Contractors who wash solar plants for their owners need a tracked, remote-controlled washing robot that drives over the glass. Washing by hand from the rows is slow, and nobody may step on the panels. Two people lift the robot from a van onto a row. One operator then steers it by radio, while a 13 mm hose from the ground feeds it water.

The robot turns on the spot, so it must never run over its hose. It must leave no standing water that dries into spots, and must sense the edge of the panels ahead and behind. It works outdoors, in sun and spray; its inside may reach 60 °C before cold water hits it. Crews have only hand tools. They must be able to lift out the battery and take off the washing gear without any.

This is a working machine of middle price: cost matters, but less than a broken panel. The maker is a small sheet-metal and machining shop. It can pay for a mould only where hundreds of like pieces a year share it, and its deburring drum takes metal blanks up to 300 mm long.

| Target | Value |
|---|---|
| Volume | 200 a year |
| Washed width | at least 1,000 mm |
| Size, without hose and its guide | at most 1,350 wide, 1,100 long, 350 mm high |
| Mass with battery | at most 45 kg |
| Speed and slope | 40 m/min at 10°, 30 at 15°, 20 at 20° |
| Mean pressure on glass over the tracks' footprint | at most 10 kPa |
| Supply | 48 V, 230 W, 4 h on a charge |
| Water | up to 10 bar |
| Pull of trailing hose | 2 kg where it leaves the robot |
| Protection | IP65 |
| Power or radio lost | stops and holds on 20° |

---

**What slope, glass and hose demand**

1. **Load cases.** I budget 37 kg, plus 2 kg of hose. On 20° the weight pulls back with 39 × 9.81 × sin 20° = 131 N. At a belt radius of 49.3 mm that is 3.2 N m a track. Belt, brush and squeegee drag add about 1 N m, and the hose a little more. I allow 4.6 N m, an estimate to be tested.

2. **Layout.** A low tub sits between the tracks, with a roller brush ahead and a squeegee behind that takes the water off. Two disc brushes would need 500 mm each to wash 1,000 mm. With the 606 mm tub they make 1,106 mm before any squeegee, which is too long. A roller of 116 mm diameter washes 1,100 mm, well outside the tracks' 610.

**Tracks that spare the glass**

3. **Belts.** Each T10 belt is 64 wide and lies flat over 390 mm. At the 45 kg limit the mean pressure is 441 N / (2 × 64 × 390) = 8.8 kPa. Belts 50 wide would give 11.3 kPa and fail. A V-guide inside each belt runs in a groove in every wheel, so no flange comes near the glass.

4. **Track drives.** The wheel has 31 teeth, so 129 rpm gives 40 m/min. A 48 V, 80 W motor with a 45:1 planetary gearbox gives 0.13 × 45 × 0.85 = 5 N m, against the 4.6 needed. Its spring-applied brake must hold 3.2 / 45 = 0.07 N m. I tension each belt run to about 200 N, near the pull at the motor's 10 N m peak. The wheel's shaft then carries 400 N, 47 mm outside its outer bearing: 57 MPa in 15 mm stainless steel. That bearing sees 400 × 73.5 / 26.5 = 1.1 kN, so the shaft has its own two 6902 bearings and the gearbox gives torque only.

5. **Free wheels.** Eight road wheels and two front idlers turn on stub axles, each on two sealed 6901 bearings in a metal sleeve, since plastic alone would lose its grip on the rings when hot. The idler slides back 12 mm, which frees 24 mm of belt; lifting the guide over a wheel takes 19. A screw in a small block sets the tension.

**A brush head that lifts off**

6. **Brush drive.** A 150 W motor with a 26:1 gearbox gives 5 N m at 250 rpm. In line with the roller it would add about 108 mm that washes nothing, so it lies behind the beam and drives by chain. On ten teeth the chain pulls 5 / 0.0154 = 324 N, and 779 N at the 12 N m peak. A third bearing next to the motor's sprocket passes this into the end plate. A jack screw moves that bearing and the motor back by up to 4 mm as the chain wears.

7. **Hanging the head.** The beam, a 20 × 40 aluminium profile, hangs on two spring pins. Its weight turns it down onto one stop screw, which sets how far the bristles press on the glass. The crew unplugs the brush lead, undoes the thumb screw of its clip under the left arm, uncouples the water and pulls the pins, all by hand. A plain M4 screw on that clip would need a key, and a bolted head would have many more.

**Keeping the hose away**

8. **Boom.** A hose fixed at the stern would go under the tracks in a turn on the spot. I lead it through a boom that swivels on the lid. The farthest corner, at the squeegee, is 833 mm from the swivel, so the boom reaches 891. The 20 N hose load gives about 19 MPa at the boom's slot, its weakest section.

9. **Swivel.** The boom turns on two ball bearings, and the cap that turns with it seals on two O-rings; 10 bar lifts it with only 154 N. The whole waterway is brass, stainless steel, plastic or rubber. Six nozzles spray ahead of the brush and four behind it.

**A dry box for battery and controls**

10. **Tub and lid.** The tub is folded 2.5 mm aluminium between 5 mm side plates, welded watertight. A cast tub would need tooling that 200 a year don't carry. The lid closes on a foam gasket with two toggle latches. A membrane vent lets the hot tub breathe when cold water hits it, so that it doesn't suck water past the seals.

11. **Lid lift.** Lid and boom weigh 8.3 N m on the hinges. Hose at the parked tip adds 19.6 N × 0.94 m = 18.4. Two gas springs lift 19 N m and friction hinges hold 8, so by nominal forces the lid just stays up with the hose on. Only 0.3 N m is to spare, which the scatter of gas springs can use up. So the slot of the right stay ends in a notch: near full opening the stay drops over its pin by its own weight, and holds the lid until a hand lifts it. There, about 72° open, the hose pulls only 0.2 m behind the hinges, and with lid and boom makes at most 4.0 + 2.6 = 6.6 N m. Even with both gas springs dead and no friction the stay would carry 63 N, at 105 mm from the hinges.

12. **Supply and stopping.** The battery holds 48 × 30 = 1,440 Wh. It sits in a tray under a bar with two knobs. A rotary switch cuts everything. A lost radio link trips a watchdog that turns the drivers off and the brakes on. A resistor takes the braking power that the battery refuses.

13. **Edges and leads.** Four ultrasonic sensors look down. The front pair is 146 mm ahead of where the belts leave the glass, the rear pair 90 mm behind. Sensors have M8 plugs and the brush an M12 plug, so the brush can't be plugged into a sensor's socket. The brush lead hangs in a loop under the left arm, so that the head can lift.

**Making 200 a year**

- Tub, lid, hood, squeegee rail, and the brackets of squeegee and sensors: 5052 sheet, laser-cut, folded where needed and powder coated. Long blanks have their edges brushed, as they don't fit the drum.
- Pivot arms, lugs, end plates, wheel carriers, and the brackets of brush motor and depth stop: milled 6061.
- Shafts and axles: turned 303 stainless steel.
- Toothed wheels: moulded PBT-GF30 with stock on the teeth, then hobbed parallel. At 800 a year, with ribs and a web that would be slow to cut from the solid, they earn moulds.
- Road wheels: turned acetal with drilled pockets; such thick rings would sink in a mould and are quick to turn. Chain cover and sensor boxes: printed nylon.
- Bought: motors, belts, roller, chain, bearings, battery, sensors, latches, gas springs, water fittings and the hose's pressure reducer, which isn't drawn.

**Assembly and service**

1. Weld and coat the tub; fit vent, drains, wheel carriers and tension blocks.
2. Press the drives together and bolt each through the side plate to its gearbox; add wheels, idlers and belts, and set the belts' tension.
3. Fit sockets, crossbar, pivot arms and sensors, then controls and battery.
4. Build the lid with its swivel and hinge it on.
5. Build the head on a bench, pin it on, and connect plug and water.
6. Add squeegee and boom; set brush depth.

To open the lid, the crew parks the boom astern with its bolt, pulls the water coupling and opens the latches. To shut it, they raise it a little, lift the right stay out of its notch and let the lid down. Belts, roller and blade are changed with hex keys and spanners.

**Check against the brief**

Release waits for the costing, the pressure reducer, stronger gas springs and the tests below, above all the stopping test, which gives the two values of the speed cap. The model that follows has neither front sensors on the hood nor a hose reel, which that test and the buyer may still call for.

| Target | Verdict |
|---|---|
| 200 a year | processes suit it; not costed, which must be done before release |
| Washed width | met, 1,100 mm |
| Size | met, 1,205 × 984 × 314 mm |
| Mass | to be weighed; the budget is 37 kg, and the parts are estimated at about 40; two people then lift 20 kg each by the side handles, which is to be tried onto a row |
| Speed and slope | to be tested: torque, by estimate 4.6 of 5 N m at 37 kg and 4.85 at 40, grip on wet glass, and the stop at an edge, which may cap the speed |
| Pressure | met over the footprint, 8.8 kPa even at 45 kg; the tread's pads, three quarters of that area, then carry about 12, and peaks under the road wheels are to be tested |
| 48 V, 230 W, 4 h | met at a draw of 230 W, 920 of 1,440 Wh; with all motors at their full ratings, 8 A, it lasts 3.75 h |
| 10 bar | not shown: tubes and push-in fittings are rated at just 10, which a surge of the supply would pass, so a pressure reducer is to come in the box for the hose's ground end, set to 8 bar with the flow shut off; it isn't in the model yet. Such ratings hold near 20 °C, and soft tube and hose bear less when hot from the sun: their makers' figures at 60 °C must reach 8 bar, or stronger ones must be fitted. At the nozzles' full 12 l/min the hose loses about 0.23 bar a metre, so the flow that a long one leaves them is to be tested |
| Hose, 2 kg | met: 19 MPa in the boom, or 57 with a notch factor of 3, of the 97 that 6061-T6 bears in fatigue, and about 1.2 kN in the M8 screw at its root, which yields at 7.5 even in soft 304 |
| IP65 | to be tested, also with cold water on a tub at 60 °C, for which the vent's flow is still to be worked out; the makers of battery and electronics must confirm that these bear the 60 °C |
| Stop and hold | to be tested: each brake must hold 0.07 N m, and the belts must grip |
| Never over its hose | met for the tracks in a turn on the spot: they sweep 394 mm about the robot's middle, and the boom's tip stays at least 891 − 248 = 643 from it. The head's corners sweep 835 and may meet slack hose, which is to be tested; reversing onto hose is left to the operator, which falls short of "never". Does the buyer accept that, or must a reel on the ground take up the slack, without the hose's pull passing 2 kg? |
| No standing water; edges sensed | to be tested |
| Battery and washing gear off without tools | met: battery and squeegee are held by knobs, and the brush head by plug, thumb screw, water coupling and two pins, all worked by hand |

Weak spots, which all stay open:

- The slope torque has little margin: 3 kg over the budget take 0.25 of the 0.4 N m. If weighing or the slope test uses up the rest, the track motors must be stronger.
- Short of full opening, the lid with hose on is held by only 0.3 N m, which the scatter of gas springs can use up, so a hand must stay on it until the right stay has dropped in. Stronger gas springs must end this before release.
- The boom passes 27 mm over the aerial and sags there by about 15, an estimate to be measured under the hose's 2 kg; if they touch, the aerial must be lower.
- At full speed the robot has 146 mm to stop at an edge ahead and 90 at one behind, which needs a test on wet glass, downhill. The controller caps the speed each way at what that test allows; if this costs any of the speeds asked for ahead, the front sensors must move to the front of the hood, as the beam leaves them hardly any room to go forward where they are.
- Water is shut off only at its supply. The buyer must say whether the operator needs a valve worked by radio.

design.py (build123d, millimetres) builds the pieces and their assembly, and ends with product, the parts list, where each made piece names the folder of its shop programs. Its other words: bodies: what moves as one, the first standing still; joins: how the copies of a body hold; joints: a tree, each at 0 in the pose drawn; stops: copies that meet at the end of a range; loops: pins that close a linkage; couples: gears, screws, belts and cables; followers: pushed along until they touch; rolls: how it runs on the floor; cables: drawn only; order: each copy with the way it comes from, and how far; show: about six seconds of the product at work; along: threaded on before the wire is fixed; slings: cloth or cord fast to two bodies; digs: goes into the ground; yearly: how many are made in a year; spec: the ratings, loads, sizes and flows of such a product; drives: what moves each axis; tools: tool points with their payload. Part 1 of 5:

FILE: design.py
"""Tracked solar panel washing robot. x to the right, y forward, z up; the origin is on the glass, in the middle of the tracks."""
import functools
import math

from build123d import *


# Threads
PITCH = {3: 0.5, 4: 0.7, 5: 0.8, 6: 1, 8: 1.25, 12: 1.5, 16: 1.5, 32: 1.5}  # ISO 261; from M12 on they have the fine pitch
CLEAR = {3: 3.4, 4: 4.5, 5: 5.5, 6: 6.6, 8: 9, 12: 12.3, 16: 16.3, 32: 32.3}
CLINCH_HOLE, CBORE_5 = {4: 5.4, 5: 6.4, 6: 8.7}, 9.5
G14, G14_PITCH, G14_DRILL = 13.16, 1.337, 11.8  # ISO 228 G1/4
G18, G18_PITCH = 9.73, 0.907  # ISO 228 G1/8
PRESS, RING_GRIP, LEAD_IN = 0.02, 0.01, 0.5  # half the interference of a pressed spigot; that of a bearing's ring in metal; the chamfer of a bore
EDGE_BREAK = 0.3  # the cut edges of long sheet pieces are brushed round by so much before they are folded and coated; it isn't drawn

# Tub
TUB_HALF, SIDE_T = 220, 5
TUB_IN = TUB_HALF - SIDE_T
TUB_FRONT, TUB_REAR, RIM_Z, RIM_W = 293, -313, 163, 15
FLOOR_T, FLOOR_Z = 2.5, 18
FLOOR_TOP = FLOOR_Z + FLOOR_T
BOW_Z, KEEL_FRONT, KEEL_REAR, STERN_Y, STERN_Z = 68, 245, -228, -250, 76
WELD_LAND = 4
BOW_PORT, SENSOR_PORT_X, BRUSH_PORT_X = 22, 100, -180  # the sockets lie so far down the sloping bow, where fingers have room
SENSOR_SOCKET, BRUSH_SOCKET = (8, 12), (12, 16)  # IEC 61076-2 M8 and M12: the plug's thread and the wall's
SIDE_CLIP_SPAN, SIDE_CLIP_Z = 48, 83
SWITCH_Z, SWITCH_D, SWITCH_NECK = 120, 43, 30
LAMP_X, AERIAL_X, AERIAL_Z, AERIAL_TOP = -70, 200, 142, 220  # the aerial stands clear above the lid, and the boom passes over it even as it sags under its hose
HANDLE_Y, HANDLE_Z, HANDLE_D, HANDLE_SPAN, HANDLE_RISE, HANDLE_LEAN, HANDLE_BEND = 48, 141, 15, 120, 46, 30, 24
HANDLE_SEAT, HANDLE_CBORE = 6, CBORE_5
VENT_D, VENT_AT = 32, (-120, -281)  # it looks down from under the stern, out of the spray
DRAIN_D, DRAINS = 12, [(0, -212), (-130, 228)]  # one at each end of the floor, for either slope

# Running gear: T10 belt
BELT_PITCH, WHEEL_TEETH, BELT_TEETH, TRACK_W, TRACK_IN, AXLE_Z = 10, 31, 109, 64, 241, 54
TRACK_X = TRACK_IN + TRACK_W / 2
AXLE_Y = (BELT_TEETH - WHEEL_TEETH) * BELT_PITCH / 4
PITCH_R = WHEEL_TEETH * BELT_PITCH / (2 * math.pi)
END_WHEEL_D, GAP_MOUTH, GAP_FLOOR, GAP_DEPTH = 96.8, 6, 3.8, 3.05  # DIN 7721 T10 pulley of 31 teeth
LAND_R, TOOTH_H, TOOTH_ROOT, TOOTH_TIP = END_WHEEL_D / 2 + 0.05, 2.5, 5.3, 3.5
TREAD_H, TREAD_ACROSS, TREAD_ALONG, TREAD_ROUND, TREAD_GAP = 1.2, 7, 24, 10, 0.8
GUIDE_W, GUIDE_H, GUIDE_ANGLE, GUIDE_PLAY = 10, 6, 40, 0.5  # K10 V-guide on the belt's land, inside its cords, and its room in the groove of every wheel
WHEEL_RIBS, RIB_T, WEB_T, RIM_T, DRAFT = 10, 1.8, 2.5, 2.2, 0.7
RIB_DRAFT, RIB_SUNK, RIB_RUN_OUT = 0.6, 1, 1.5  # the ribs lie so far under the wheel's face, and rise to it so far from hub and rim
WEB_ROOT_R, RIB_ROOT_R = 1.3, 1.1  # half the wall, so that no corner is a notch
ROAD_D, BOGIE_Y, BOGIE_SPAN = 46, 65, 56
ROAD_POCKETS, POCKET_PCD, POCKET_D, POCKET_DEPTH = 8, 36, 6, 10
ROAD_Z = AXLE_Z - LAND_R + TOOTH_H + ROAD_D / 2
SMALL_BEARING = (12, 24, 6)  # 6901
WHEEL_SPACER, CLAMP_GAP = (16, 12.2, 50), 0.4  # between the inner rings; how short an axle ends under its washer
SEAT_DEPTH, SEAT_RELIEF, SEAT_D = (TRACK_W - WHEEL_SPACER[2]) / 2, 21, SMALL_BEARING[1] - 2 * RING_GRIP  # the rings stay tight in aluminium at 60 C
WHEEL_BORE, WHEEL_GRIP, WHEEL_KNURL, HUB_WALL = 27, 0.08, 24, 2.5  # the bearings' sleeve is so tight in the plastic, and knurled over so long
MOUNT_H, MOUNT_T, BOSS_D, CARRIER_WAIST, CARRIER_SCREWS, CARRIER_SEAT, LOCK_LEAN = 18, 9, 35, 24, 14, 4, 30
COLLAR_D, COLLAR_L, SPIGOT_L = 17, 4, 16
JOURNAL_L = WHEEL_SPACER[2] + 2 * SMALL_BEARING[2]
SLIDE_L, SLIDE_W, SLIDE_SCREWS = 82, 52, (54, 39)
SLIDE_BACK, SLIDE_FORWARD, WEB_HOLE = 12, 4, 12.6  # back, the belt has 24 of slack, and needs 19 to lift its guide over a wheel; a key reaches the slide's screws through the idler's web
SLIDE_TRAVEL, SLIDE_SET = SLIDE_BACK + SLIDE_FORWARD, (SLIDE_BACK - SLIDE_FORWARD) / 2
BLOCK_Y, BLOCK_L, BLOCK_W, BLOCK_H, BLOCK_SCREWS, TENSION_H, TENSION_L = 140, 10, 34, 14, 22, 8, 30

# Track drive
DRIVE_BEARING = (15, 28, 7)  # 6902
DRIVE_SEAL = (17, 30, 7)  # DIN 3760
FLANGE_D, FLANGE_T, BARREL_D, BARREL_L, DRIVE_PCD, DRIVE_CBORE = 60, 17, 34, 24, 46, 5.5
RING_L, GEAR_D, GEAR_PILOT, GEAR_L, CAN_D, CAN_L, BRAKE_L, ENCODER_L = 27, 56, 32, 50, 52, 72, 25, 14
GEAR_FACE = TUB_IN - RING_L
OUTER_SEAT = FLANGE_T - DRIVE_SEAL[2] - 0.5 - DRIVE_BEARING[2]
STUB_D, STUB_END = 12, -54
WHEEL_KEY, SMALL_KEY = (5, 5, 40, 3), (4, 4, 16, 2.5)  # DIN 6885 A: width, height, length, depth in the shaft

# 20 x 40 profile, slot 6
PROFILE_W, PROFILE_H, SLOT_OPEN, SLOT_LIP, SLOT_WIDE, SLOT_DEEP, SLOT_FLOOR, CORE_D = 20, 40, 6.2, 1.6, 11.2, 6.2, 5.6, 4.2
SLOT_ROWS, PROFILE_R = (-10, 10), 2.5
BAR_L, BAR_Z, BAR_BOLT_X, TIE_Y = 676, 117, 176, 254
TIE_PLAY = 0.4  # at each end, so that the cross tie drops in between the welded and coated side plates; its screws close it
TIE_L = 2 * (TUB_IN - TIE_PLAY)
BAR_FRONT = TUB_FRONT + PROFILE_W
BAR_TOP = BAR_Z + PROFILE_H / 2

# Head pivot and depth stop
BASE_T, LUG_T, LUG_R, PIN_D = 7, 12, 18, 10
ARM_X, ARM_BASE, ARM_SCREWS, ARM_REACH = 253, 55, 37, 66
LUG_X, LUG_BASE, LUG_SCREWS, LUG_REACH, LUG_OFFSET = 258, 67, 50, 35, 8.2
PIVOT_Y = BAR_FRONT + ARM_REACH
DEPTH_W, DEPTH_SCREWS, DEPTH_REACH, DEPTH_NOSE, DEPTH_FOOT, DEPTH_WALL, DEPTH_LEAN = 92, 52, 47, -15, -46, 9, 5
STOP_Z, STOP_BACK, STOP_GAP, INNER_R = -37, 30, 2.5, 7.5
STOP_FACE = BAR_FRONT + DEPTH_REACH + STOP_GAP

# Head: its own y runs from the beam down to the brush
TILT, BEAM_L, BRUSH_Y = 33, 1150, 97  # at this tilt the bristles are pressed 18 into the glass
HEAD = Pos(0, PIVOT_Y, BAR_Z) * Rot(-TILT, 0, 0) * Pos(0, LUG_REACH + PROFILE_W / 2, 0)
PLATE_T, PLATE_R, CORNER_HOLE, CORNER_T = 8, 25, 30, 5
BRUSH_D, CORE_OD, ROW_PITCH, ROW_W, ROWS, ROLLER_L = 116, 44, 14, 8, 79, 1102
HUB_D, HUB_T, HUB_PCD, HUB_SPIGOT = 42, 6, 30, (20, 12)
CHAIN_PITCH, SPROCKET_TEETH, CHAIN_LINKS, CHAIN_X = 9.525, 10, 38, -598  # ISO 606 06B-1: 12 MPa in its joints at the rated torque
CHAIN_SPAN, TAKE_UP = (CHAIN_LINKS - SPROCKET_TEETH) * CHAIN_PITCH / 2, 4  # the motor is jacked back so far, for 2.2 % of wear
MOTOR_Y = BRUSH_Y - CHAIN_SPAN
COVER_SPAN, COVER_H, COVER_WALL = 136, 33, 2
COVER_Y = BRUSH_Y - COVER_SPAN / 2
COVER_SCREWS = [(COVER_Y + along, -3) for along in (-41, 36)]
MOTOR_X, MOTOR_D, MOTOR_GEAR_D, MOTOR_NOSE, MOTOR_PCD, MOTOR_GEAR_L, MOTOR_CAN_L = -555, 44, 42, 22, 35, 45, 96
BRACKET_T, BRACKET_FOOT, BRACKET_X, BRACKET_SCREWS, BRACKET_BACK = 8, 6, (-17, 32), (-10, 26), -57  # x from the gearbox's face
BRACKET_HEEL, BRACKET_FACE, MOTOR_PILOT = -19, -12, 2
STEADY_T, STEADY_R, STEADY_W, STEADY_FRONT, STEADY_SCREWS, NECK_BORE = 7, 18, 26, 24, (3, 14), 14  # the block that steadies the motor's shaft next to its sprocket
JACK_Y, JACK_H, JACK_L, POST_HEAD, POST_SPIGOT = 30, 4, 16, (10, 8), (8, 7)
THIN_T, SHEET_T, THICK_T = 1.5, 2, 2.5
SHIELD_X, SHIELD_SCREWS, SHIELD_STEP, SHIELD_BACK = (-559, -414), (-566, -423), 4, -64.5
STRAP_X, STRAP_W, STRAP_T, STRAP_TOP, STRAP_FRONT, STRIP_Y = 202, 37, 4, 123, 540, (437, 456)
HOOD_REAR, HOOD_CREASE, HOOD_FOOT, HOOD_NOSE, HOOD_FRONT, HOOD_LIP = 497, 544, 574, 597, 605, 6
SHELF_Z, NOSE_Z, HEM_Z, SKIRT_SCREW_Z, SKIRT_PITCH, SKIRT_Z = 67, 56, 32, 43, 374, (1, 52)
RAIL_L, RAIL_TAIL, RAIL_FRONT, RAIL_SCREWS = 1040, 768, 27, (-420, -130, 130, 420)
LEAD_CLIP_X, LEAD_Y = (-300, -380), 8

# Water
TUBE_D, TUBE_BORE, FITTING_H, FITTING_END, TUBE_STOP, COLLET_D = 8, 5.5, 20, 21.5, 6, 7.9
SPRAY_Y, NOZZLE_PITCH, RINSE_Y = 586, 215, 17.5
NOZZLE_X = [(k - 2.5) * NOZZLE_PITCH for k in range(6)]
RINSE_X = (-505, NOZZLE_X[1], NOZZLE_X[4], 505)
BRANCH_Y, BRANCH_Z, FEED_RISE = 447, 207, 60
COUPLER_HEX, COUPLER_D, COUPLER_L, NIPPLE_D, NIPPLE_L = (22, 6), 16, 22, 8, 14  # quick coupling DN 5
FEED_PULL, FEED_SWING, FEED_BEND_Y = NIPPLE_L + 1, 45, 400  # the feed tube's plug is pulled out so far, and the tube bent aside

# Lid
LID_Z, LID_HALF, LID_LIP, LID_HEM_Z, GASKET_T, GASKET_FREE = 196, 214.5, 224.5, 157, 2.7, 4
LID_SEAT = RIM_Z + GASKET_T
HINGE_X, HINGE_Z, HINGE_W, HINGE_T, HINGE_SCREWS, KNUCKLE_R = 137, 165, 40, 4, (22, 32), 4.5
LATCH_X, LATCH_Z, LATCH_SCREWS, HOOK_LINE, CATCH_SCREWS = 159, 153, (-14, -28), 19.5, (8.5, 9)
STIFFENER_L, STIFFENER_W, STIFFENER_H = 410, 66, 25
HINGE_Y, LID_OPEN = TUB_FRONT + KNUCKLE_R, 75  # so far the swivel stays clear of the tee on the head
STAY_LID, STAY_TUB = Vector(HINGE_Y - 120, HINGE_Z + 16), Vector(HANDLE_Y + HANDLE_SPAN / 2, HANDLE_Z)  # y and z of the stays' two pins
STAY_W, STAY_T, STAY_SLEEVE, STAY_WASHER = 16, 3, (8, 3.5), (20, 2)
STAY_CATCH, STAY_DROP = 5, 7  # the notch that locks the open lid catches its pin so far before the slot's end, and is so deep
STRUT_LID, STRUT_TUB, STRUT_SPACER = Vector(52, STAY_LID.Y), Vector(227, 106), (12, 12)  # y and z of the gas springs' two pins, and the spacers that set them inside the stays
STRUT_L, STRUT_STROKE, STRUT_ROD, STRUT_TUBE, STRUT_EYE, STRUT_END = 305, 120, 6, 15, 14, 16  # gas spring 6/15

# Swivel and boom: heights from the top of the hat bracket
SWIVEL_Y, HAT_T, HAT_H, HAT_W, HAT_L, HAT_SPAN, HAT_SCREWS = 248, 3, 40, 56, 96, 62, (84, 37)
SWIVEL = Pos(0, SWIVEL_Y, LID_Z + HAT_H)
OUTLET_W, OUTLET_Y, OUTLET_H, OUTLET_Z, WATERWAY = 30, (-10, 27), 32, -23, 6
SWIVEL_BEARING = (20, 32, 7)  # 6804
BEARING_LOW, BEARING_TOP, SPINDLE_TOP, GLAND_D, RING_GROOVES = 4, 44, 59, 14, (50.5, 54.5)
SLEEVE_D, SLEEVE_Z, CAP_D, CAP_FLANGE, CAP_SEAT, CAP_TOP, CAP_PORT, CAP_FLAT = 60, (1, 53), 36, 47, (44.5, 49), 78, 67, 15  # the flat is a full 20 across, as ISO 1179 asks for a G1/4 ring
CAP_NECK, CAP_NECK_Z = 32, (54, 56)
LOCK_R, LOCK_ANGLE, LOCK_D, LOCK_L, LOCK_TRAVEL, LOCK_SCREW_Z = 23, 35, 10, 32, 9, -26  # the bolt that parks the boom astern: 230 MPa from a knock of 100 N on the tip
LOCK_AT, LOCK_GUIDE = Vector(0, -LOCK_R).rotate(Axis.Z, LOCK_ANGLE), (4, 22, -27)  # its place, and the left, right and back of its guide on the outlet block
BOOM_TURN, BOOM_Z, BOOM_D, BOOM_WALL, BOOM_ROOT, BOOM_TIP, BOOM_SLOT, BOOM_SLOT_W = 19, 27, 32, 2, 25, 891, (345, 407), 22
BOOM_STUB_L, BOOM_STUB_FLOOR, BOOM_CROSS = 60, 14, 47
HOSE_D, HOSE_BORE, HOSE_DIVE, HOSE_END = 13, 8, (372, 398), 970
BOOM = SWIVEL * Rot(0, 0, BOOM_TURN - 90)

# Edge sensors
SENSOR_STUDS = (26, 33)
EYE_X, EYE_TAB, EYE_W, EYE_Y, EYE_Z, EYE_BOX_H, EYE_SCREWS = 320, 36, 64, (318.5, 364.5), 102, 27, (56, 38)
EYE_MID = sum(EYE_Y) / 2
TAIL_Y, TAIL_Z, TAIL_L, TAIL_W, TAIL_ROOT, TAIL_TIP, TAIL_EYE, TAIL_SCREWS, TAIL_DROP, TAIL_FOOT_T = -285, 110, 91, 54, 32, 12, 70, 34, 17, 4

# Squeegee
WIPER_X, WIPER_T, WIPER_Z, WIPER_H, WIPER_FRONT, WIPER_WEB, CHANNEL_T, BLADE_T = 198, 12, 54, 32, -335, -350, 3, 3
WIPER_SCREW_Z, WIPER_PITCH, WIPER_SLOT, WIPER_MOUNT_Z = 57, 226, 6, (100, 113)

# Battery and controls
BATTERY, BATTERY_Y, TRAY_PLAY, TRAY_SIDE, TRAY_ARM, TRAY_EAR = (260, 170, 130), -45, 3, 30, 60, 26
TRAY_H = SHEET_T + BATTERY[2] + GASKET_T
TRAY_KNOB = BATTERY[1] / 2 + TRAY_PLAY + TRAY_EAR - 9
GRIP_X, GRIP_L, GRIP_W, GRIP_H, GRIP_T = 90, 130, 20, 38, 9
BATTERY_SOCKET, POLE_PITCH, POLE_D = (-50, 100), 9, 4
BOX, BOX_Y, BOX_WALL, BOX_LID_H, BOX_STUDS, BOX_SCREWS = (200, 130, 58), 155, 3, 10, (150, 150), (184, 114)
MOTOR_LEAD_D, POWER_D, DUMP_D, CORE_WIRE_D, SIGNAL_D, THIN_D = 7.6, 6.4, 5, 3.6, 4, 3.5  # 8 x 0.5, 2 x 1.5, 2 x 0.5, 1 x 2.5, 4 x 0.25, and 2 x 0.25 or coaxial
BOX_PORT_Z, BOX_PORTS, PORT_LEADS = 36, (-40, -20, 0, 20, 40, 30), (MOTOR_LEAD_D, THIN_D, SIGNAL_D, POWER_D, SIGNAL_D, DUMP_D)
ENTRY, ENTRY_WINDOW = (126, 30, 12), (96, 20)  # every plug passes the window, and the split frame closes round the leads
BOARD, BOARD_SCREWS, BOARD_Z, BOARD_PLUG_X = (170, 104, 1.6), (160, 94), 9, 64
LOOM_X, LOOM_CLIPS = 170, (-60, 30)
DUMP, DUMP_X, DUMP_STUDS, DUMP_FOOT = (50, 29, 16), 178, (39.7, 21.4), 2.5  # the 50 W brake resistor, on the floor, which cools it
LOOM_CLIP, LEAD_CLIP, SIDE_CLIP = (19, 1.5, 12, 17, 5), (POWER_D, 1, 10, 10, 4), (SIGNAL_D, 1, 10, 10, 5)  # P-clips: loop, band, width, loop to screw, screw

SIDES = (-1, 1)
UP, DOWN = (Align.CENTER, Align.CENTER, Align.MIN), (Align.CENTER, Align.CENTER, Align.MAX)


def at(origin, z, x):
    """A place from its origin and the ways that its z and x point."""
    return Location(Plane(origin, x_dir=x, z_dir=z))


def grid(wide, long):
    return [(a * wide / 2, b * long / 2) for a in SIDES for b in SIDES]


def ring_of(circle, count, first=45):
    return [(circle / 2 * math.cos(math.radians(first + 360 * k / count)), circle / 2 * math.sin(math.radians(first + 360 * k / count))) for k in range(count)]


def outline(corners):
    """A closed sketch through corners (x, y) or (x, y, radius)."""
    with BuildSketch() as sketch:
        Polygon(*[c[:2] for c in corners], align=None)
        for corner in corners:
            if len(corner) > 2:
                fillet(sketch.vertices().sort_by_distance((*corner[:2], 0))[0], corner[2])
    return sketch.sketch


def folded(points, thickness):
    """The section of a sheet that is folded at an inner radius of one thickness. The metal lies to the right of the line through points."""
    ways = [(Vector(b) - Vector(a)).normalized() for a, b in zip(points, points[1:])]
    rights = [Vector(way.Y, -way.X) for way in ways]
    near, far = [], []
    for k, point in enumerate(points):
        before, after = rights[max(k - 1, 0)], rights[min(k, len(rights) - 1)]
        across = Vector(point) + (before + after) * (thickness / (1 + before.dot(after)))
        radii = ((), ()) if k in (0, len(ways)) else ((thickness,), (2 * thickness,))[::1 if before.cross(after).Z > 0 else -1]
        near.append((*point, *radii[0]))
        far.append((across.X, across.Y, *radii[1]))
    return outline(near + far[::-1])


def mirrored(half):
    """A line from left to right, from its right half."""
    return [(-a, b) for a, b in half[::-1]] + half


def turned(profile):
    """A body of revolution about z from its half section of (diameter, z)."""
    with BuildPart() as part:
        with BuildSketch(Plane.XZ):
            Polygon(*[(d / 2, z) for d, z in profile], align=None)
        revolve(axis=Axis.Z)
    return part.part


def drilled_depth(thread, depth):
    return depth + 3 * PITCH[thread]


def blind_thread(thread, depth):
    """The room of a blind tapped hole, from z = 0 down."""
    core, bottom = thread - PITCH[thread], -drilled_depth(thread, depth)
    return turned([(0, 0), (thread, 0), (thread, -depth), (core, -depth), (core, bottom), (0, bottom)])


def section_ring(outer, inner):
    with BuildSketch() as sketch:
        Circle(outer / 2)
        Circle(inner / 2, mode=Mode.SUBTRACT)
    return sketch.sketch


def in_head(y, z):
    """The head's own y and z of a point of the product."""
    point = (HEAD.inverse() * Pos(0, y, z)).position
    return point.Y, point.Z


def from_head(y, z):
    point = (HEAD * Pos(0, y, z)).position
    return point.Y, point.Z


# ---------------------------------------------------------------- tub and lid

CARRIER_HOLES = [(side * BOGIE_Y + end * CARRIER_SCREWS / 2, ROAD_Z) for side in SIDES for end in SIDES]
SLIDE_HOLES = [(AXLE_Y + y, AXLE_Z + z) for y, z in grid(*SLIDE_SCREWS)]
BLOCK_HOLES = [(BLOCK_Y, AXLE_Z + end * BLOCK_SCREWS / 2) for end in SIDES]
DRIVE_HOLES = [(y - AXLE_Y, z + AXLE_Z) for y, z in ring_of(DRIVE_PCD, 4)]
SIDE_CLIP_HOLES = [(end * SIDE_CLIP_SPAN / 2 - AXLE_Y, SIDE_CLIP_Z) for end in SIDES]
HANDLE_HOLES = [(HANDLE_Y + end * HANDLE_SPAN / 2, HANDLE_Z) for end in SIDES]
TAIL_HOLES = [(TAIL_Y + end * TAIL_SCREWS / 2, TAIL_Z - TAIL_DROP) for end in SIDES]
TAIL_PORT, SIDE_NUTS = (TAIL_Y, TAIL_Z - TAIL_DROP), HANDLE_HOLES + TAIL_HOLES + CARRIER_HOLES + [(STRUT_TUB.X, STRUT_TUB.Y)]
HINGE_HOLES = [side * HINGE_X + end * HINGE_SCREWS[0] / 2 for side in SIDES for end in SIDES]
CATCH_HOLES = [(side * LATCH_X + end * CATCH_SCREWS[1] / 2, LATCH_Z + HOOK_LINE + CATCH_SCREWS[0]) for side in SIDES for end in SIDES]
LATCH_HOLES = [(side * LATCH_X, LATCH_Z + z) for side in SIDES for z in LATCH_SCREWS]
WIPER_HOLES = [(side * WIPER_X, z) for side in SIDES for z in WIPER_MOUNT_Z]
FLOOR_STUDS = [(x, BOX_Y + y) for x, y in grid(*BOX_STUDS)] + [(side * (LOOM_X + LOOM_CLIP[3]), y) for side in SIDES for y in LOOM_CLIPS]
DUMP_Y, DUMP_HOLES = BOX_Y + BOX_PORTS[5], grid(*DUMP_STUDS)[::3]
TIE_HOLES = [(TIE_Y, BAR_Z + row) for row in SLOT_ROWS]
BAR_BOLTS = [(side * BAR_BOLT_X, BAR_Z + row) for side in SIDES for row in SLOT_ROWS]
DOWN_BOW = Vector(0, KEEL_FRONT - TUB_FRONT, FLOOR_Z - BOW_Z).normalized()
BOW_PORTS = [at(Vector(x, TUB_FRONT, BOW_Z) + DOWN_BOW * BOW_PORT, (0, -DOWN_BOW.Z, DOWN_BOW.Y), (math.copysign(1, x), 0, 0)) for x in (-SENSOR_PORT_X, SENSOR_PORT_X, BRUSH_PORT_X)]


def make_side_plate():
    """Its x is the product's y, its y the product's z."""
    low = FLOOR_Z - WELD_LAND
    with BuildPart() as plate:
        extrude(outline([(TUB_FRONT, RIM_Z), (TUB_REAR, RIM_Z), (TUB_REAR, STERN_Z - WELD_LAND, 4), (STERN_Y - 3, STERN_Z - WELD_LAND, 4),
                         (KEEL_REAR - 3, low, 8), (KEEL_FRONT + 2, low, 8), (TUB_FRONT, BOW_Z - 6, 8)]), amount=SIDE_T, dir=(0, 0, 1))
        for diameter, places in ((BARREL_D + 0.2, [(-AXLE_Y, AXLE_Z)]), (CLINCH_HOLE[6], SLIDE_HOLES), (CLEAR[5], BLOCK_HOLES + DRIVE_HOLES + TIE_HOLES + SIDE_CLIP_HOLES),
                                 (CLINCH_HOLE[5], SIDE_NUTS), (CLEAR[SENSOR_SOCKET[1]], [TAIL_PORT])):
            with Locations(*places):
                Hole(diameter / 2)
    return plate.part


def make_floor():
    """Front wall, floor and rear wall in one sheet, welded between the side plates."""
    line = [(TUB_FRONT - RIM_W, RIM_Z), (TUB_FRONT, RIM_Z), (TUB_FRONT, BOW_Z), (KEEL_FRONT, FLOOR_Z), (KEEL_REAR, FLOOR_Z), (STERN_Y, STERN_Z),
            (TUB_REAR, STERN_Z), (TUB_REAR, RIM_Z), (TUB_REAR + RIM_W, RIM_Z)]
    front = ((CLINCH_HOLE[5], BAR_BOLTS), (CLINCH_HOLE[4], [(x, HINGE_Z - HINGE_SCREWS[1] / 2) for x in HINGE_HOLES]))
    rear = ((CLEAR[4], LATCH_HOLES), (CLEAR[5], WIPER_HOLES), (SWITCH_NECK + 0.3, [(0, SWITCH_Z)]), (CLEAR[12], [(LAMP_X, SWITCH_Z), (AERIAL_X, AERIAL_Z)]))
    with BuildPart() as floor:
        extrude(Plane.YZ * folded(line, FLOOR_T), amount=TUB_IN, both=True)
        for wall, holes in ((TUB_FRONT, front), (TUB_REAR, rear)):
            with BuildSketch(Plane.XZ.offset(-wall)):
                for diameter, places in holes:
                    with Locations(*places):
                        Circle(diameter / 2)
            extrude(amount=FLOOR_T, both=True, mode=Mode.SUBTRACT)
        with Locations(*[(x, y, FLOOR_TOP) for x, y in FLOOR_STUDS]):  # flush studs
            Hole(2.5, FLOOR_T)
        with Locations(*[(DUMP_X + x, DUMP_Y + y, FLOOR_TOP) for x, y in DUMP_HOLES]):
            Hole(1.5, FLOOR_T)
        with Locations(*[(x, y, FLOOR_TOP) for x, y in DRAINS]):
            Hole(CLEAR[DRAIN_D] / 2, FLOOR_T)
        with Locations((*VENT_AT, STERN_Z + FLOOR_T)):
            Hole(CLEAR[VENT_D] / 2, FLOOR_T)
        for port, socket in zip(BOW_PORTS, (SENSOR_SOCKET, SENSOR_SOCKET, BRUSH_SOCKET)):
            with Locations(port):
                Hole(CLEAR[socket[1]] / 2, FLOOR_T + 1)
    return floor.part


def make_battery_tray():
    half_x, half_y = BATTERY[0] / 2 + TRAY_PLAY, BATTERY[1] / 2 + TRAY_PLAY
    with BuildPart() as tray:
        extrude(Plane.XZ * folded(mirrored([(half_x, SHEET_T), (half_x, TRAY_SIDE)]), SHEET_T), amount=TRAY_ARM, both=True)
        extrude(Plane.YZ * folded(mirrored([(half_y, SHEET_T), (half_y, TRAY_H), (half_y + TRAY_EAR, TRAY_H)]), SHEET_T), amount=TRAY_ARM / 2, both=True)
        with Locations((0, -TRAY_KNOB, TRAY_H), (0, TRAY_KNOB, TRAY_H)):
            Hole(CLINCH_HOLE[6] / 2, SHEET_T)
    return tray.part


def make_battery_bar():
    with BuildPart() as bar:
        with BuildSketch():
            RectangleRounded(TRAY_ARM, 2 * TRAY_KNOB + 22, 6)
            with Locations((0, -TRAY_KNOB), (0, TRAY_KNOB)):
                Circle(CLEAR[6] / 2, mode=Mode.SUBTRACT)
        extrude(amount=SIDE_T)
    return bar.part


def make_battery_pad():
    with BuildPart() as pad:
        with BuildSketch():
            RectangleRounded(TRAY_ARM - 10, BATTERY[1] - 20, 5)
        extrude(amount=GASKET_FREE)
    return pad.part


def make_lid_gasket():
    """Closed-cell EPDM, drawn at its free thickness; the lid squeezes it by a third, at 50 to 70 kPa, and so keeps the latches taut."""
    with BuildPart() as gasket:
        with BuildSketch():
            RectangleRounded(2 * TUB_HALF, TUB_FRONT - TUB_REAR - 8, 2)
            RectangleRounded(2 * TUB_IN - 2, TUB_FRONT - TUB_REAR - 2 * RIM_W, 2, mode=Mode.SUBTRACT)
        extrude(amount=GASKET_FREE)
    return gasket.part


def make_lid():
    """Its sides step out over the tub's rim as drip edges; its two ends are welded in."""
    ledge = LID_SEAT + THIN_T
    sides = mirrored([(LID_HALF, LID_Z), (LID_HALF, ledge), (LID_LIP, ledge), (LID_LIP, LID_HEM_Z)])
    with BuildPart() as lid:
        extrude(Plane.XZ.offset(-TUB_FRONT) * folded(sides, THIN_T), amount=TUB_FRONT - TUB_REAR, dir=(0, -1, 0))
        with Locations(*[(x, SWIVEL_Y + y, LID_Z) for x, y in grid(*HAT_SCREWS)]):
            Hole(CLEAR[5] / 2, THIN_T)
        with Locations(*[at((side * LID_HALF, pin.X, pin.Y), (side, 0, 0), (0, 1, 0)) for pin in (STAY_LID, STRUT_LID) for side in SIDES]):
            Hole(2.5, THIN_T)  # flush studs for the stays and the gas springs
    return lid.part


def lid_end(diameter, holes):
    """It fills the lid's section, with its outer face at y = 0, and turns in onto the gasket."""
    top = LID_Z - THIN_T
    with BuildPart() as end:
        extrude(Plane.YZ * folded([(0, top), (0, LID_SEAT), (2 - RIM_W, LID_SEAT)], THIN_T), amount=LID_HALF - THIN_T, both=True)
        fillet(end.edges().filter_by(Axis.Y).group_by(Axis.Z)[-1], THIN_T)
        with BuildSketch(Plane.XZ):
            with Locations(*holes):
                Circle(diameter / 2)
        extrude(amount=THIN_T, mode=Mode.SUBTRACT)
    return end.part


def make_lid_front():
    return lid_end(CLINCH_HOLE[4], [(x, HINGE_Z + HINGE_SCREWS[1] / 2) for x in HINGE_HOLES])


def make_lid_back():
    return lid_end(CLEAR[4], CATCH_HOLES)


STAY_SHUT = (STAY_TUB - STAY_LID).length
STAY_OPEN = (STAY_TUB - Vector(HINGE_Y, HINGE_Z) - (STAY_LID - Vector(HINGE_Y, HINGE_Z)).rotate(Axis.Z, -LID_OPEN)).length


def make_lid_stay():
    """It swings on the lid at the origin. The end of its slot stops the lid before the gas springs are right out.
    On the right its notch is above the pin, and drops over it when the lid is open; its wall leans, so that the lid's weight draws it in. On the left the notch is below, and idle. It is drawn released."""
    slot, end, half = STAY_SLEEVE[0] + 0.4, STAY_OPEN - 0.2, STAY_W / 2
    near, far, top = end - STAY_CATCH - slot / 2, end + slot / 2, STAY_DROP + slot / 2
    crest = top + half - slot / 2
    with BuildPart() as stay:
        with BuildSketch():
            add(outline([(near - 12, 0), (near - 6, crest, 4), (end + half, crest, 4), (end + half, 0)]))
            for start, wide, mode in ((0, STAY_W, Mode.ADD), (STAY_SHUT - 4, slot, Mode.SUBTRACT)):
                with Locations(((start + end) / 2, 0)):
                    SlotCenterToCenter(end - start, wide, mode=mode)
            add(outline([(near, 0), (near - 1, top, 3), (far, top, 3), (far, 0)]), mode=Mode.SUBTRACT)
            Circle(slot / 2, mode=Mode.SUBTRACT)
        extrude(amount=STAY_T)
    return stay.part


def make_lid_stiffener():
    with BuildPart() as channel:
        extrude(Plane.YZ * folded(mirrored([(STIFFENER_W / 2, 0), (STIFFENER_W / 2, -STIFFENER_H)]), SHEET_T), amount=STIFFENER_L / 2, both=True)
        with Locations(*grid(*HAT_SCREWS)):
            Hole(CLINCH_HOLE[5] / 2)
    return channel.part


def handle_line(past):
    """The centre line of the handle, run on past its feet."""
    slope = math.tan(math.radians(HANDLE_LEAN))
    return mirrored([(HANDLE_SPAN / 2 - HANDLE_RISE * slope, HANDLE_RISE), (HANDLE_SPAN / 2 + past * slope, -past)])


def make_handle():
    with BuildPart() as handle:
        with BuildLine(Plane.XZ) as path:
            FilletPolyline(*handle_line(HANDLE_D / 2), radius=HANDLE_BEND)
        with BuildSketch(Plane(path.wire() @ 0, z_dir=path.wire() % 0)):
            Circle(HANDLE_D / 2)
        sweep(path=path.wire())
        split(bisect_by=Plane.XY)
        with Locations(*[(side * HANDLE_SPAN / 2, 0, HANDLE_RISE) for side in SIDES]):
            CounterBoreHole(CLEAR[5] / 2, HANDLE_CBORE / 2, HANDLE_RISE - HANDLE_SEAT)
    return handle.part


# ---------------------------------------------------------------- running gear

def guide_half(depth, play=0):
    """Half the width of the belt's guide, so deep inside its land."""
    return GUIDE_W / 2 + play - depth * math.tan(math.radians(GUIDE_ANGLE / 2))


GROOVE_DEPTH, GROOVE_OVER = GUIDE_H + GUIDE_PLAY, 1


def guide_groove(land):
    """The room of the guide in a wheel on which the belt's land lies at that radius."""
    return turned([(2 * (land - depth), side * guide_half(depth, GUIDE_PLAY)) for side in SIDES for depth in (-GROOVE_OVER, GROOVE_DEPTH)[::side]])


def toothed_rim(tip=END_WHEEL_D / 2, stock=0):
    """The T10 teeth of an end wheel, with a gap toward +x. Those of a blank reach further out, and have stock in their gaps."""
    root, floor, splay = END_WHEEL_D / 2 - GAP_DEPTH + stock, GAP_FLOOR / 2 - 0.7 * stock, (GAP_MOUTH - GAP_FLOOR) / 2 / GAP_DEPTH
    flank = [(root, floor), (tip + 1, floor + splay * (tip + 1 - root))]
    with BuildSketch() as rim:
        Circle(tip)
        with PolarLocations(0, WHEEL_TEETH):
            Polygon(*[(x, -y) for x, y in flank], *flank[::-1], align=None, mode=Mode.SUBTRACT)
    return rim.sketch


RIM_IN, BAND_IN, BAND_HALF = END_WHEEL_D / 2 - GAP_DEPTH - RIM_T, LAND_R - GROOVE_DEPTH - 2.1, guide_half(GROOVE_DEPTH, GUIDE_PLAY) + 1.5
WEB_HOLE_PCD, HALF_DRAFT = math.hypot(*SLIDE_SCREWS), TRACK_W / 2 * math.tan(math.radians(DRAFT))


def wheel_pocket(hub):
    """The room between two ribs, about +x, from the web to past the wheel's face. Its walls have draft, and all its corners are rounded."""
    top, lean = TRACK_W / 2 + 1, math.tan(math.radians(DRAFT))
    hub_wall, rim_wall = [[(radius + way * (TRACK_W / 2 - z) * lean, z) for z in levels] for radius, way, levels in ((hub / 2, 1, (top, WEB_T / 2)), (RIM_IN, -1, (BAND_HALF + 1.2, top)))]
    floor = [hub_wall[1], (BAND_IN - 0.05, WEB_T / 2), (BAND_IN, BAND_HALF), rim_wall[0]]
    with BuildPart() as pocket:
        revolve(Plane.XZ.rotated((0, 0, -90)) * outline([hub_wall[0], *[(*corner, WEB_ROOT_R) for corner in floor], rim_wall[1]]), axis=Axis.Z, revolution_arc=180)
        for side in SIDES:
            split(bisect_by=Plane(Rot(0, 0, side * 180 / WHEEL_RIBS) * Pos(0, -side * RIB_T / 2) * Rot(side * (90 - RIB_DRAFT), 0, 0)))
        flanks = [face for face in pocket.faces().filter_by(GeomType.PLANE) if abs(face.normal_at().Z) < 0.5]
        fillet([edge for flank in flanks for edge in flank.edges().sort_by(Axis.Z)[:-1]], RIB_ROOT_R)
    return pocket.part


def end_wheel_half(hub, teeth=None):
    """Half a moulded end wheel, from its middle up: toothed rim with the guide's groove, web, hub and ribs. The teeth are cut parallel after moulding; teeth: the rim as it is before."""
    half, near, far = TRACK_W / 2, hub / 2 + RIB_RUN_OUT, RIM_IN - RIB_RUN_OUT
    with BuildPart() as wheel:
        add(teeth or extrude(toothed_rim(), amount=half, mode=Mode.PRIVATE))
        add(guide_groove(LAND_R), mode=Mode.SUBTRACT)
        crest = outline([(near, half), (near + RIB_SUNK, half - RIB_SUNK, RIB_ROOT_R), (far - RIB_SUNK, half - RIB_SUNK, RIB_ROOT_R), (far, half)])
        revolve(Plane.XZ * crest, axis=Axis.Z, mode=Mode.SUBTRACT)
        with PolarLocations(0, WHEEL_RIBS, 180 / WHEEL_RIBS):
            add(wheel_pocket(hub), mode=Mode.SUBTRACT)
    return wheel.part


def wheel_bore(bore):
    """The room of a bore through a wheel, with its two lead-ins."""
    half = TRACK_W / 2
    return turned([(0, -half), (bore + 2 * LEAD_IN, -half), (bore, LEAD_IN - half), (bore, half - LEAD_IN), (bore + 2 * LEAD_IN, half), (0, half)])


def idler_wheel_blank(teeth=None):
    with BuildPart() as wheel:
        add(end_wheel_half(WHEEL_BORE + 2 * HUB_WALL, teeth))
        with PolarLocations(WEB_HOLE_PCD / 2, WHEEL_RIBS, 180 / WHEEL_RIBS):
            Cone(WEB_HOLE / 2, WEB_HOLE / 2 + 0.1, WEB_T / 2 + WEB_ROOT_R, align=UP, mode=Mode.SUBTRACT)
        mirror(about=Plane.XY)
    return wheel.part


def make_idler_wheel():
    with BuildPart() as wheel:
        add(idler_wheel_blank())
        add(wheel_bore(WHEEL_BORE), mode=Mode.SUBTRACT)
    return wheel.part


WHEEL_KEYWAY, KEYED_WALL = DRIVE_BEARING[0] / 2 + 2.3, 4.5  # a rib stands behind the keyway


def drive_wheel_blank(teeth=None):
    with BuildPart() as wheel:
        add(end_wheel_half(DRIVE_BEARING[0] + 2 * KEYED_WALL, teeth))
        mirror(about=Plane.XY)
    return wheel.part


def make_drive_wheel():
    with BuildPart() as wheel:
        add(drive_wheel_blank())
        add(wheel_bore(DRIVE_BEARING[0]), mode=Mode.SUBTRACT)
        Box(WHEEL_KEYWAY, WHEEL_KEY[0], TRACK_W, align=(Align.MIN, Align.CENTER, Align.CENTER), mode=Mode.SUBTRACT)  # DIN 6885 keyway
    return wheel.part


ROAD_LAND, POCKET_POINT = ROAD_D / 2 + TOOTH_H, 0.3 * POCKET_D


def make_road_wheel():
    half = TRACK_W / 2
    with BuildPart() as wheel:
        Cylinder(ROAD_D / 2, TRACK_W)
        chamfer(wheel.edges().filter_by(GeomType.CIRCLE), 1)
        add(guide_groove(ROAD_LAND), mode=Mode.SUBTRACT)
        add(wheel_bore(WHEEL_BORE), mode=Mode.SUBTRACT)
        with PolarLocations(POCKET_PCD / 2, ROAD_POCKETS):
            for side in SIDES:
                add(turned([(d, side * (half - depth)) for d, depth in ((0, 0), (POCKET_D, 0), (POCKET_D, POCKET_DEPTH), (0, POCKET_DEPTH + POCKET_POINT))]), mode=Mode.SUBTRACT)
    return wheel.part


def make_wheel_sleeve():
    """It holds both bearings of a free wheel in metal. Its knurl bites into the plastic, and holds it however that grows."""
    half, outside = TRACK_W / 2, WHEEL_BORE + WHEEL_GRIP
    with BuildPart() as sleeve:
        add(turned([(SEAT_RELIEF, 0), (outside, 0), (outside, half - 1), (outside - 0.6, half), (SEAT_D + 0.6, half), (SEAT_D, half - 0.3), (SEAT_D, half - SEAT_DEPTH), (SEAT_RELIEF, half - SEAT_DEPTH)]))
        mirror(about=Plane.XY)
    return sleeve.part


END_THREAD = 12  # depth of the M6 in the end of axles and shafts
AXLE_D, TIGHT_JOURNAL = SMALL_BEARING[0] - 0.02, SMALL_BEARING[0] + RING_GRIP
AXLE_END = COLLAR_L + JOURNAL_L


def make_axle():
    """Its collar stands on its mount at z = 0. The wheel slides on, and the hub screw clamps inner rings and spacer against the collar."""
    spigot, end = SMALL_BEARING[0] + 2 * PRESS, AXLE_END - CLAMP_GAP
    with BuildPart() as axle:
        add(turned([(0, -SPIGOT_L), (spigot - 1, -SPIGOT_L), (spigot, 0.5 - SPIGOT_L), (spigot, 0), (COLLAR_D, 0), (COLLAR_D, COLLAR_L), (AXLE_D, COLLAR_L),
                    (AXLE_D, end - 0.5), (AXLE_D - 1, end), (0, end)]))
        with Locations((0, 0, end)):
            add(blind_thread(6, END_THREAD), mode=Mode.SUBTRACT)
    return axle.part


def lock_place(end):
    """Where a set screw enters a boss of the carrier; its z points out."""
    way = Vector(-end * math.sin(math.radians(LOCK_LEAN)), math.cos(math.radians(LOCK_LEAN)), 0)
    return at(Vector(end * BOGIE_SPAN / 2, 0, MOUNT_H - 6) + way * (BOSS_D / 2), way, (0, 0, 1))


def carrier_outline():
    with BuildSketch() as sketch:
        Rectangle(BOGIE_SPAN, CARRIER_WAIST)
        with GridLocations(BOGIE_SPAN, 0, 2, 1):
            Circle(BOSS_D / 2)
        fillet([v for v in sketch.vertices() if abs(v.X) < BOGIE_SPAN / 2], 5.5)
    return sketch.sketch


def make_wheel_carrier():
    with BuildPart() as carrier:
        extrude(carrier_outline(), amount=MOUNT_T)
        with GridLocations(BOGIE_SPAN, 0, 2, 1):
            Cylinder(BOSS_D / 2, MOUNT_H, align=UP)
        with Locations(*[(end * BOGIE_SPAN / 2, 0, MOUNT_H) for end in SIDES]):
            CounterSinkHole(SMALL_BEARING[0] / 2, SMALL_BEARING[0] / 2 + LEAD_IN, counter_sink_angle=90)
        with Locations(*[(end * CARRIER_SCREWS / 2, 0, MOUNT_H) for end in SIDES]):
            CounterBoreHole(CLEAR[5] / 2, CBORE_5 / 2, MOUNT_H - CARRIER_SEAT)
        with Locations(*[lock_place(end) for end in SIDES]):
            Cylinder(2.5, BOSS_D / 2, align=DOWN, mode=Mode.SUBTRACT)  # M5
    return carrier.part


def make_idler_slide():
    with BuildPart() as slide:
        with BuildSketch():
            with Locations((SLIDE_SET, 0)):
                RectangleRounded(SLIDE_L, SLIDE_W, 5)
                with Locations(*grid(*SLIDE_SCREWS)):
                    SlotCenterToCenter(SLIDE_TRAVEL, CLEAR[6], mode=Mode.SUBTRACT)
        extrude(amount=MOUNT_T)
        Cylinder(BOSS_D / 2, MOUNT_H, align=UP)
        with Locations((0, 0, MOUNT_H)):
            CounterSinkHole(SMALL_BEARING[0] / 2, SMALL_BEARING[0] / 2 + LEAD_IN, counter_sink_angle=90)
    return slide.part


BLOCK_THREAD = 8


def make_tension_block():
    with BuildPart() as block:
        Box(BLOCK_L, BLOCK_W, BLOCK_H, align=UP)
        with Locations(*[at((0, end * BLOCK_SCREWS / 2, 0), (0, 0, -1), (1, 0, 0)) for end in SIDES]):
            add(blind_thread(5, BLOCK_THREAD), mode=Mode.SUBTRACT)
        with Locations(at((0, 0, TENSION_H), (1, 0, 0), (0, 1, 0))):
            Hole(2.5)  # M5
    return block.part


BARREL_FIT, HOUSING_RELIEF = BARREL_D - 0.04, 25
SEAL_FLOOR, INNER_SEAT = OUTER_SEAT + DRIVE_BEARING[2], DRIVE_BEARING[2] - BARREL_L

def make_drive_housing():
    """Its flange lies on the side plate at z = 0; its barrel passes through and centres the motor ring."""
    seat, seal = DRIVE_BEARING[1] - RING_GRIP, DRIVE_SEAL[1]
    with BuildPart() as housing:
        add(turned([(seat + 1, -BARREL_L), (BARREL_FIT - 1, -BARREL_L), (BARREL_FIT, 0.5 - BARREL_L), (BARREL_FIT, 0), (FLANGE_D, 0), (FLANGE_D, FLANGE_T - 1), (FLANGE_D - 2, FLANGE_T),
                    (seal + 1, FLANGE_T), (seal, FLANGE_T - 0.5), (seal, SEAL_FLOOR + 0.5), (seat, SEAL_FLOOR + 0.5), (seat, OUTER_SEAT), (HOUSING_RELIEF, OUTER_SEAT),
                    (HOUSING_RELIEF, INNER_SEAT), (seat, INNER_SEAT), (seat, 0.5 - BARREL_L)]))
        with Locations(*[(x, y, FLANGE_T) for x, y in ring_of(DRIVE_PCD, 4)]):
            CounterBoreHole(CLEAR[5] / 2, CBORE_5 / 2, DRIVE_CBORE)
    return housing.part


RING_STEP = RING_L - (BARREL_L - SIDE_T) - 1


def make_motor_ring():
    """It stands on the gearbox's face at z = 0."""
    with BuildPart() as ring:
        add(turned([(GEAR_PILOT + 1, 0), (FLANGE_D, 0), (FLANGE_D, RING_L), (BARREL_D + 1, RING_L), (BARREL_D, RING_L - 0.5), (BARREL_D, RING_STEP), (GEAR_PILOT, RING_STEP), (GEAR_PILOT, 0.5)]))
        with Locations(*ring_of(DRIVE_PCD, 4)):
            Hole(CLEAR[5] / 2)
    return ring.part


WHEEL_SEAT = TRACK_IN - TUB_HALF
SHAFT_END, SHAFT_D, WHEEL_FIT = WHEEL_SEAT + TRACK_W, DRIVE_BEARING[0] + RING_GRIP, DRIVE_BEARING[0] - 0.02
CLIP_15, STUB_ROOT = (14.3, 1.1), -BARREL_L - 3  # DIN 471 groove
WHEEL_KEY_Z, STUB_KEY_Z = WHEEL_SEAT + TRACK_W / 2, STUB_END + 11


def keyway(key):
    """The room of a key that lies along z, from its floor at x = 0 outward."""
    with BuildPart() as room:
        with BuildSketch(Plane.YZ):
            SlotOverall(key[2], key[0], rotation=90)
        extrude(amount=key[1])
    return room.part


def make_drive_shaft():
    """z = 0 is the outer face of the side plate."""
    stub = STUB_D - 0.03
    with BuildPart() as shaft:
        add(turned([(0, STUB_END), (stub - 1, STUB_END), (stub, STUB_END + 0.5), (stub, STUB_ROOT), (SHAFT_D - 1, STUB_ROOT), (SHAFT_D, STUB_ROOT + 0.5),
                    (SHAFT_D, -BARREL_L - CLIP_15[1]), (CLIP_15[0], -BARREL_L - CLIP_15[1]), (CLIP_15[0], -BARREL_L), (SHAFT_D, -BARREL_L), (SHAFT_D, SEAL_FLOOR),
                    (DRIVE_SEAL[0], SEAL_FLOOR), (DRIVE_SEAL[0], WHEEL_SEAT - 0.3), (DRIVE_SEAL[0] - 0.3, WHEEL_SEAT), (WHEEL_FIT, WHEEL_SEAT), (WHEEL_FIT, SHAFT_END - 0.5),
                    (WHEEL_FIT - 1, SHAFT_END), (0, SHAFT_END)]))
        for key, diameter, z in ((WHEEL_KEY, DRIVE_BEARING[0], WHEEL_KEY_Z), (SMALL_KEY, STUB_D, STUB_KEY_Z)):
            with Locations((diameter / 2 - key[3], 0, z)):
                add(keyway(key), mode=Mode.SUBTRACT)
        with Locations((0, 0, SHAFT_END)):
            add(blind_thread(6, END_THREAD), mode=Mode.SUBTRACT)
    return shaft.part


# ---------------------------------------------------------------- crossbar, pivots, sensors

@functools.cache
def profile_section():
    """The 20 x 40 profile: 20 along x, 40 along y."""
    flank = SLOT_DEEP + SLOT_FLOOR / 2
    slot = outline(mirrored([(SLOT_OPEN / 2, 0), (SLOT_OPEN / 2, -SLOT_LIP), (SLOT_WIDE / 2, -SLOT_LIP), (SLOT_WIDE / 2, SLOT_WIDE / 2 - flank), (SLOT_FLOOR / 2, -SLOT_DEEP)][::-1]))
    web, neck = PROFILE_W / 2 - 1.8, 2.7
    quarter = [(SLOT_FLOOR / 2, SLOT_DEEP), (flank - neck, neck), (web, neck)]
    room = mirrored(quarter)
    with BuildSketch() as section:
        RectangleRounded(PROFILE_W, PROFILE_H, PROFILE_R)
        with Locations(*[Location((side * PROFILE_W / 2, row), -90 * side) for side in SIDES for row in SLOT_ROWS], Location((0, PROFILE_H / 2), 0), Location((0, -PROFILE_H / 2), 180)):
            add(slot, mode=Mode.SUBTRACT)
        add(outline(room + [(x, -y) for x, y in room[::-1]]), mode=Mode.SUBTRACT)
        with Locations(*[(0, row) for row in SLOT_ROWS]):
            Circle(CORE_D / 2, mode=Mode.SUBTRACT)
    return section.sketch


BAR_SPACER = (10, 7)  # it carries the bolt past the slot's lips


def make_crossbar():
    with BuildPart() as bar:
        extrude(Plane.YZ * profile_section(), amount=BAR_L / 2, both=True)
        with Locations(*[at((x, PROFILE_W / 2, z - BAR_Z), (0, 1, 0), (1, 0, 0)) for x, z in BAR_BOLTS]):
            CounterBoreHole(CLEAR[5] / 2, BAR_SPACER[0] / 2 + 0.1, BAR_SPACER[1])
    return bar.part


CORE_THREAD = 16


def tapped_profile(length):
    with BuildPart() as bar:
        extrude(Plane.YZ * profile_section(), amount=length / 2, both=True)
        with Locations(*[at((side * length / 2, 0, row), (side, 0, 0), (0, 1, 0)) for side in SIDES for row in SLOT_ROWS]):
            Hole(2.5, CORE_THREAD)  # M5 in the core holes
    return bar.part


def make_cross_tie():  # it braces the side plates behind the front wall
    return tapped_profile(TIE_L)


def lug_outline(reach):
    """It tapers from the width of its foot to its round nose."""
    half, rise = PROFILE_H / 2, reach - BASE_T
    lean = math.atan2(half, rise) - math.asin(LUG_R / math.hypot(half, rise))
    with BuildSketch() as sketch:
        add(outline(mirrored([(LUG_R * math.cos(lean), reach + LUG_R * math.sin(lean)), (half, BASE_T), (half, 0)])))
        with Locations((0, reach)):
            Circle(LUG_R)
    return sketch.sketch


def pivot_bracket(base, screws, reach, offset, bore):
    """A foot for the profile's two slots, with a round-nosed lug that stands on it."""
    with BuildPart() as bracket:
        Box(base, PROFILE_H, BASE_T, align=UP)
        with Locations(*grid(screws, SLOT_ROWS[1] - SLOT_ROWS[0])):
            Hole(CLEAR[5] / 2)
        extrude(Plane.YZ.offset(offset) * lug_outline(reach), amount=LUG_T / 2, both=True)
        with Locations(at((offset, 0, reach), (1, 0, 0), (0, 1, 0))):
            Hole(bore / 2)
        chamfer(bracket.edges().filter_by(GeomType.CIRCLE).filter_by(lambda e: abs(e.radius - bore / 2) < 0.01).sort_by(Axis.X)[-1], LEAD_IN)
    return bracket.part


BUSH_D, ARM_CLIP, ARM_CLIP_THREAD = 12, at((LEAD_CLIP[3], PROFILE_H / 2, BASE_T / 2), (0, 1, 0), (1, 0, 0)), 10


def make_pivot_arm():
    with BuildPart() as arm:
        add(pivot_bracket(ARM_BASE, ARM_SCREWS, ARM_REACH, 0, BUSH_D))
        with Locations(ARM_CLIP):
            add(blind_thread(4, ARM_CLIP_THREAD), mode=Mode.SUBTRACT)  # under the left arm it takes the clip of the brush's lead
    return arm.part


def make_pivot_lug():
    return pivot_bracket(LUG_BASE, LUG_SCREWS, LUG_REACH, LUG_OFFSET, 16)  # M16 x 1.5 for the spring pin


DEPTH_FLOOR, DEPTH_UNDER, POCKET_R = -18, -23, 5.5


def depth_outline():
    top, wall = PROFILE_H / 2, DEPTH_REACH - DEPTH_WALL
    return outline([(0, DEPTH_UNDER), (STOP_BACK, DEPTH_UNDER, INNER_R), (STOP_BACK, DEPTH_FOOT), (DEPTH_REACH - DEPTH_LEAN, DEPTH_FOOT), (DEPTH_REACH, DEPTH_NOSE), (wall, DEPTH_NOSE, INNER_R), (BASE_T, top), (0, top)])


def depth_pocket():
    with BuildSketch() as pocket:
        with Locations((0, (BASE_T + DEPTH_REACH - DEPTH_WALL) / 2)):
            RectangleRounded(DEPTH_W - 2 * DEPTH_WALL, DEPTH_REACH - DEPTH_WALL - BASE_T, POCKET_R)
    return pocket.sketch


def make_depth_bracket():
    """Its origin is the middle of the crossbar's front face. It carries the stop screw that sets the brush's depth."""
    with BuildPart() as bracket:
        extrude(Plane.YZ * depth_outline(), amount=DEPTH_W / 2, both=True)
        extrude(Plane.XY.offset(DEPTH_FLOOR) * depth_pocket(), amount=PROFILE_H, mode=Mode.SUBTRACT)
        with Locations(*[at((x, BASE_T, z), (0, 1, 0), (1, 0, 0)) for x, z in grid(DEPTH_SCREWS, SLOT_ROWS[1] - SLOT_ROWS[0])]):
            Hole(CLEAR[5] / 2, BASE_T)
        with Locations(at((0, DEPTH_REACH, STOP_Z), (0, 1, 0), (1, 0, 0))):
            Hole(3, DEPTH_REACH - STOP_BACK)  # M6
    return bracket.part


def stop_outline():
    back, top = -PROFILE_W / 2, PROFILE_H / 2
    upper, lower = in_head(STOP_FACE, BAR_Z - 22), in_head(STOP_FACE, BAR_Z - 44)
    return outline([(back, top), (back - BASE_T, top), (back - BASE_T, upper[1], INNER_R), upper, lower, (lower[0] + 10, lower[1]), (back, upper[1] - 6)])


def make_stop_bracket():
    """On the back of the beam, in the head's coordinates. Its heel stands upright against the stop screw."""
    with BuildPart() as bracket:
        extrude(Plane.YZ * stop_outline(), amount=DEPTH_W / 2, both=True)
        with Locations(*[at((x, -PROFILE_W / 2, z), (0, 1, 0), (1, 0, 0)) for x, z in grid(DEPTH_SCREWS, SLOT_ROWS[1] - SLOT_ROWS[0])]):
            Hole(CLEAR[5] / 2, BASE_T)
    return bracket.part


def make_front_sensor_bracket():
    """It hooks over the end of the crossbar; its shelf is the lid of the sensor box."""
    under = EYE_Z - THICK_T
    line = [(TUB_FRONT, BAR_TOP + THICK_T), (BAR_FRONT + THICK_T, BAR_TOP + THICK_T), (BAR_FRONT + THICK_T, EYE_Z), (EYE_Y[1], EYE_Z)]
    with BuildPart() as bracket:
        extrude(Plane.YZ * folded(line, THICK_T), amount=EYE_TAB / 2, both=True)
        with BuildSketch(Plane.XY.offset(under)):
            with Locations((0, EYE_MID)):
                RectangleRounded(EYE_W, EYE_Y[1] - EYE_Y[0], 3)
        extrude(amount=THICK_T)
        with Locations(*[(x, EYE_MID + y, EYE_Z) for x, y in grid(*EYE_SCREWS)]):
            Hole(CLEAR[3] / 2, THICK_T)
        with Locations(*[(x, EYE_MID + y, EYE_Z) for x, y in grid(*SENSOR_STUDS)]):
            Hole(1.5, THICK_T)  # flush studs
        with Locations((0, TUB_FRONT + PROFILE_W / 2, BAR_TOP + THICK_T), at((0, BAR_FRONT + THICK_T, BAR_Z + SLOT_ROWS[1]), (0, 1, 0), (1, 0, 0))):
            Hole(CLEAR[5] / 2, THICK_T)
    return bracket.part


EYE_LEAD_Z = -13


def make_sensor_box():
    """It hangs from z = 0."""
    deep, wall = EYE_Y[1] - EYE_Y[0], 2
    with BuildPart() as box:
        with BuildSketch():
            RectangleRounded(EYE_W, deep, 3)
        extrude(amount=-EYE_BOX_H)
        with BuildSketch():
            RectangleRounded(EYE_W - 2 * wall, deep - 2 * wall, 1)
            with Locations(*grid(*EYE_SCREWS)):
                Circle(3.5, mode=Mode.SUBTRACT)
        extrude(amount=wall - EYE_BOX_H, mode=Mode.SUBTRACT)
        with Locations(*grid(*EYE_SCREWS)):
            Hole(1.1, 12)
        Hole(10)  # the transducer's window
        with BuildSketch(Plane.XZ.offset(deep / 2)):
            with Locations((0, (EYE_LEAD_Z + 3) / 2)):
                SlotCenterToCenter(3 - EYE_LEAD_Z, 5, rotation=90)  # the lead's notch
        extrude(amount=-wall, mode=Mode.SUBTRACT)
    return box.part


TAIL_STUDS = [(TAIL_EYE + x, y) for x, y in grid(*SENSOR_STUDS)[::3]]


def make_rear_sensor_bracket():
    """A tapered channel that stands out along x from the side plate; its top is z = 0."""
    cheeks = mirrored([(TAIL_W / 2, 0), (TAIL_W / 2, -TAIL_ROOT)])
    with BuildPart() as bracket:
        extrude(Plane.YZ * folded(cheeks, SHEET_T), amount=TAIL_L, dir=(1, 0, 0))
        extrude(Plane.XZ * outline([(12, -TAIL_ROOT), (TAIL_L, -TAIL_ROOT), (TAIL_L, -TAIL_TIP), (TAIL_L / 2 + 6, -TAIL_TIP)]), amount=TAIL_W, both=True, mode=Mode.SUBTRACT)
        with Locations(*TAIL_STUDS):
            Hole(1.5, SHEET_T)  # flush studs
    return bracket.part
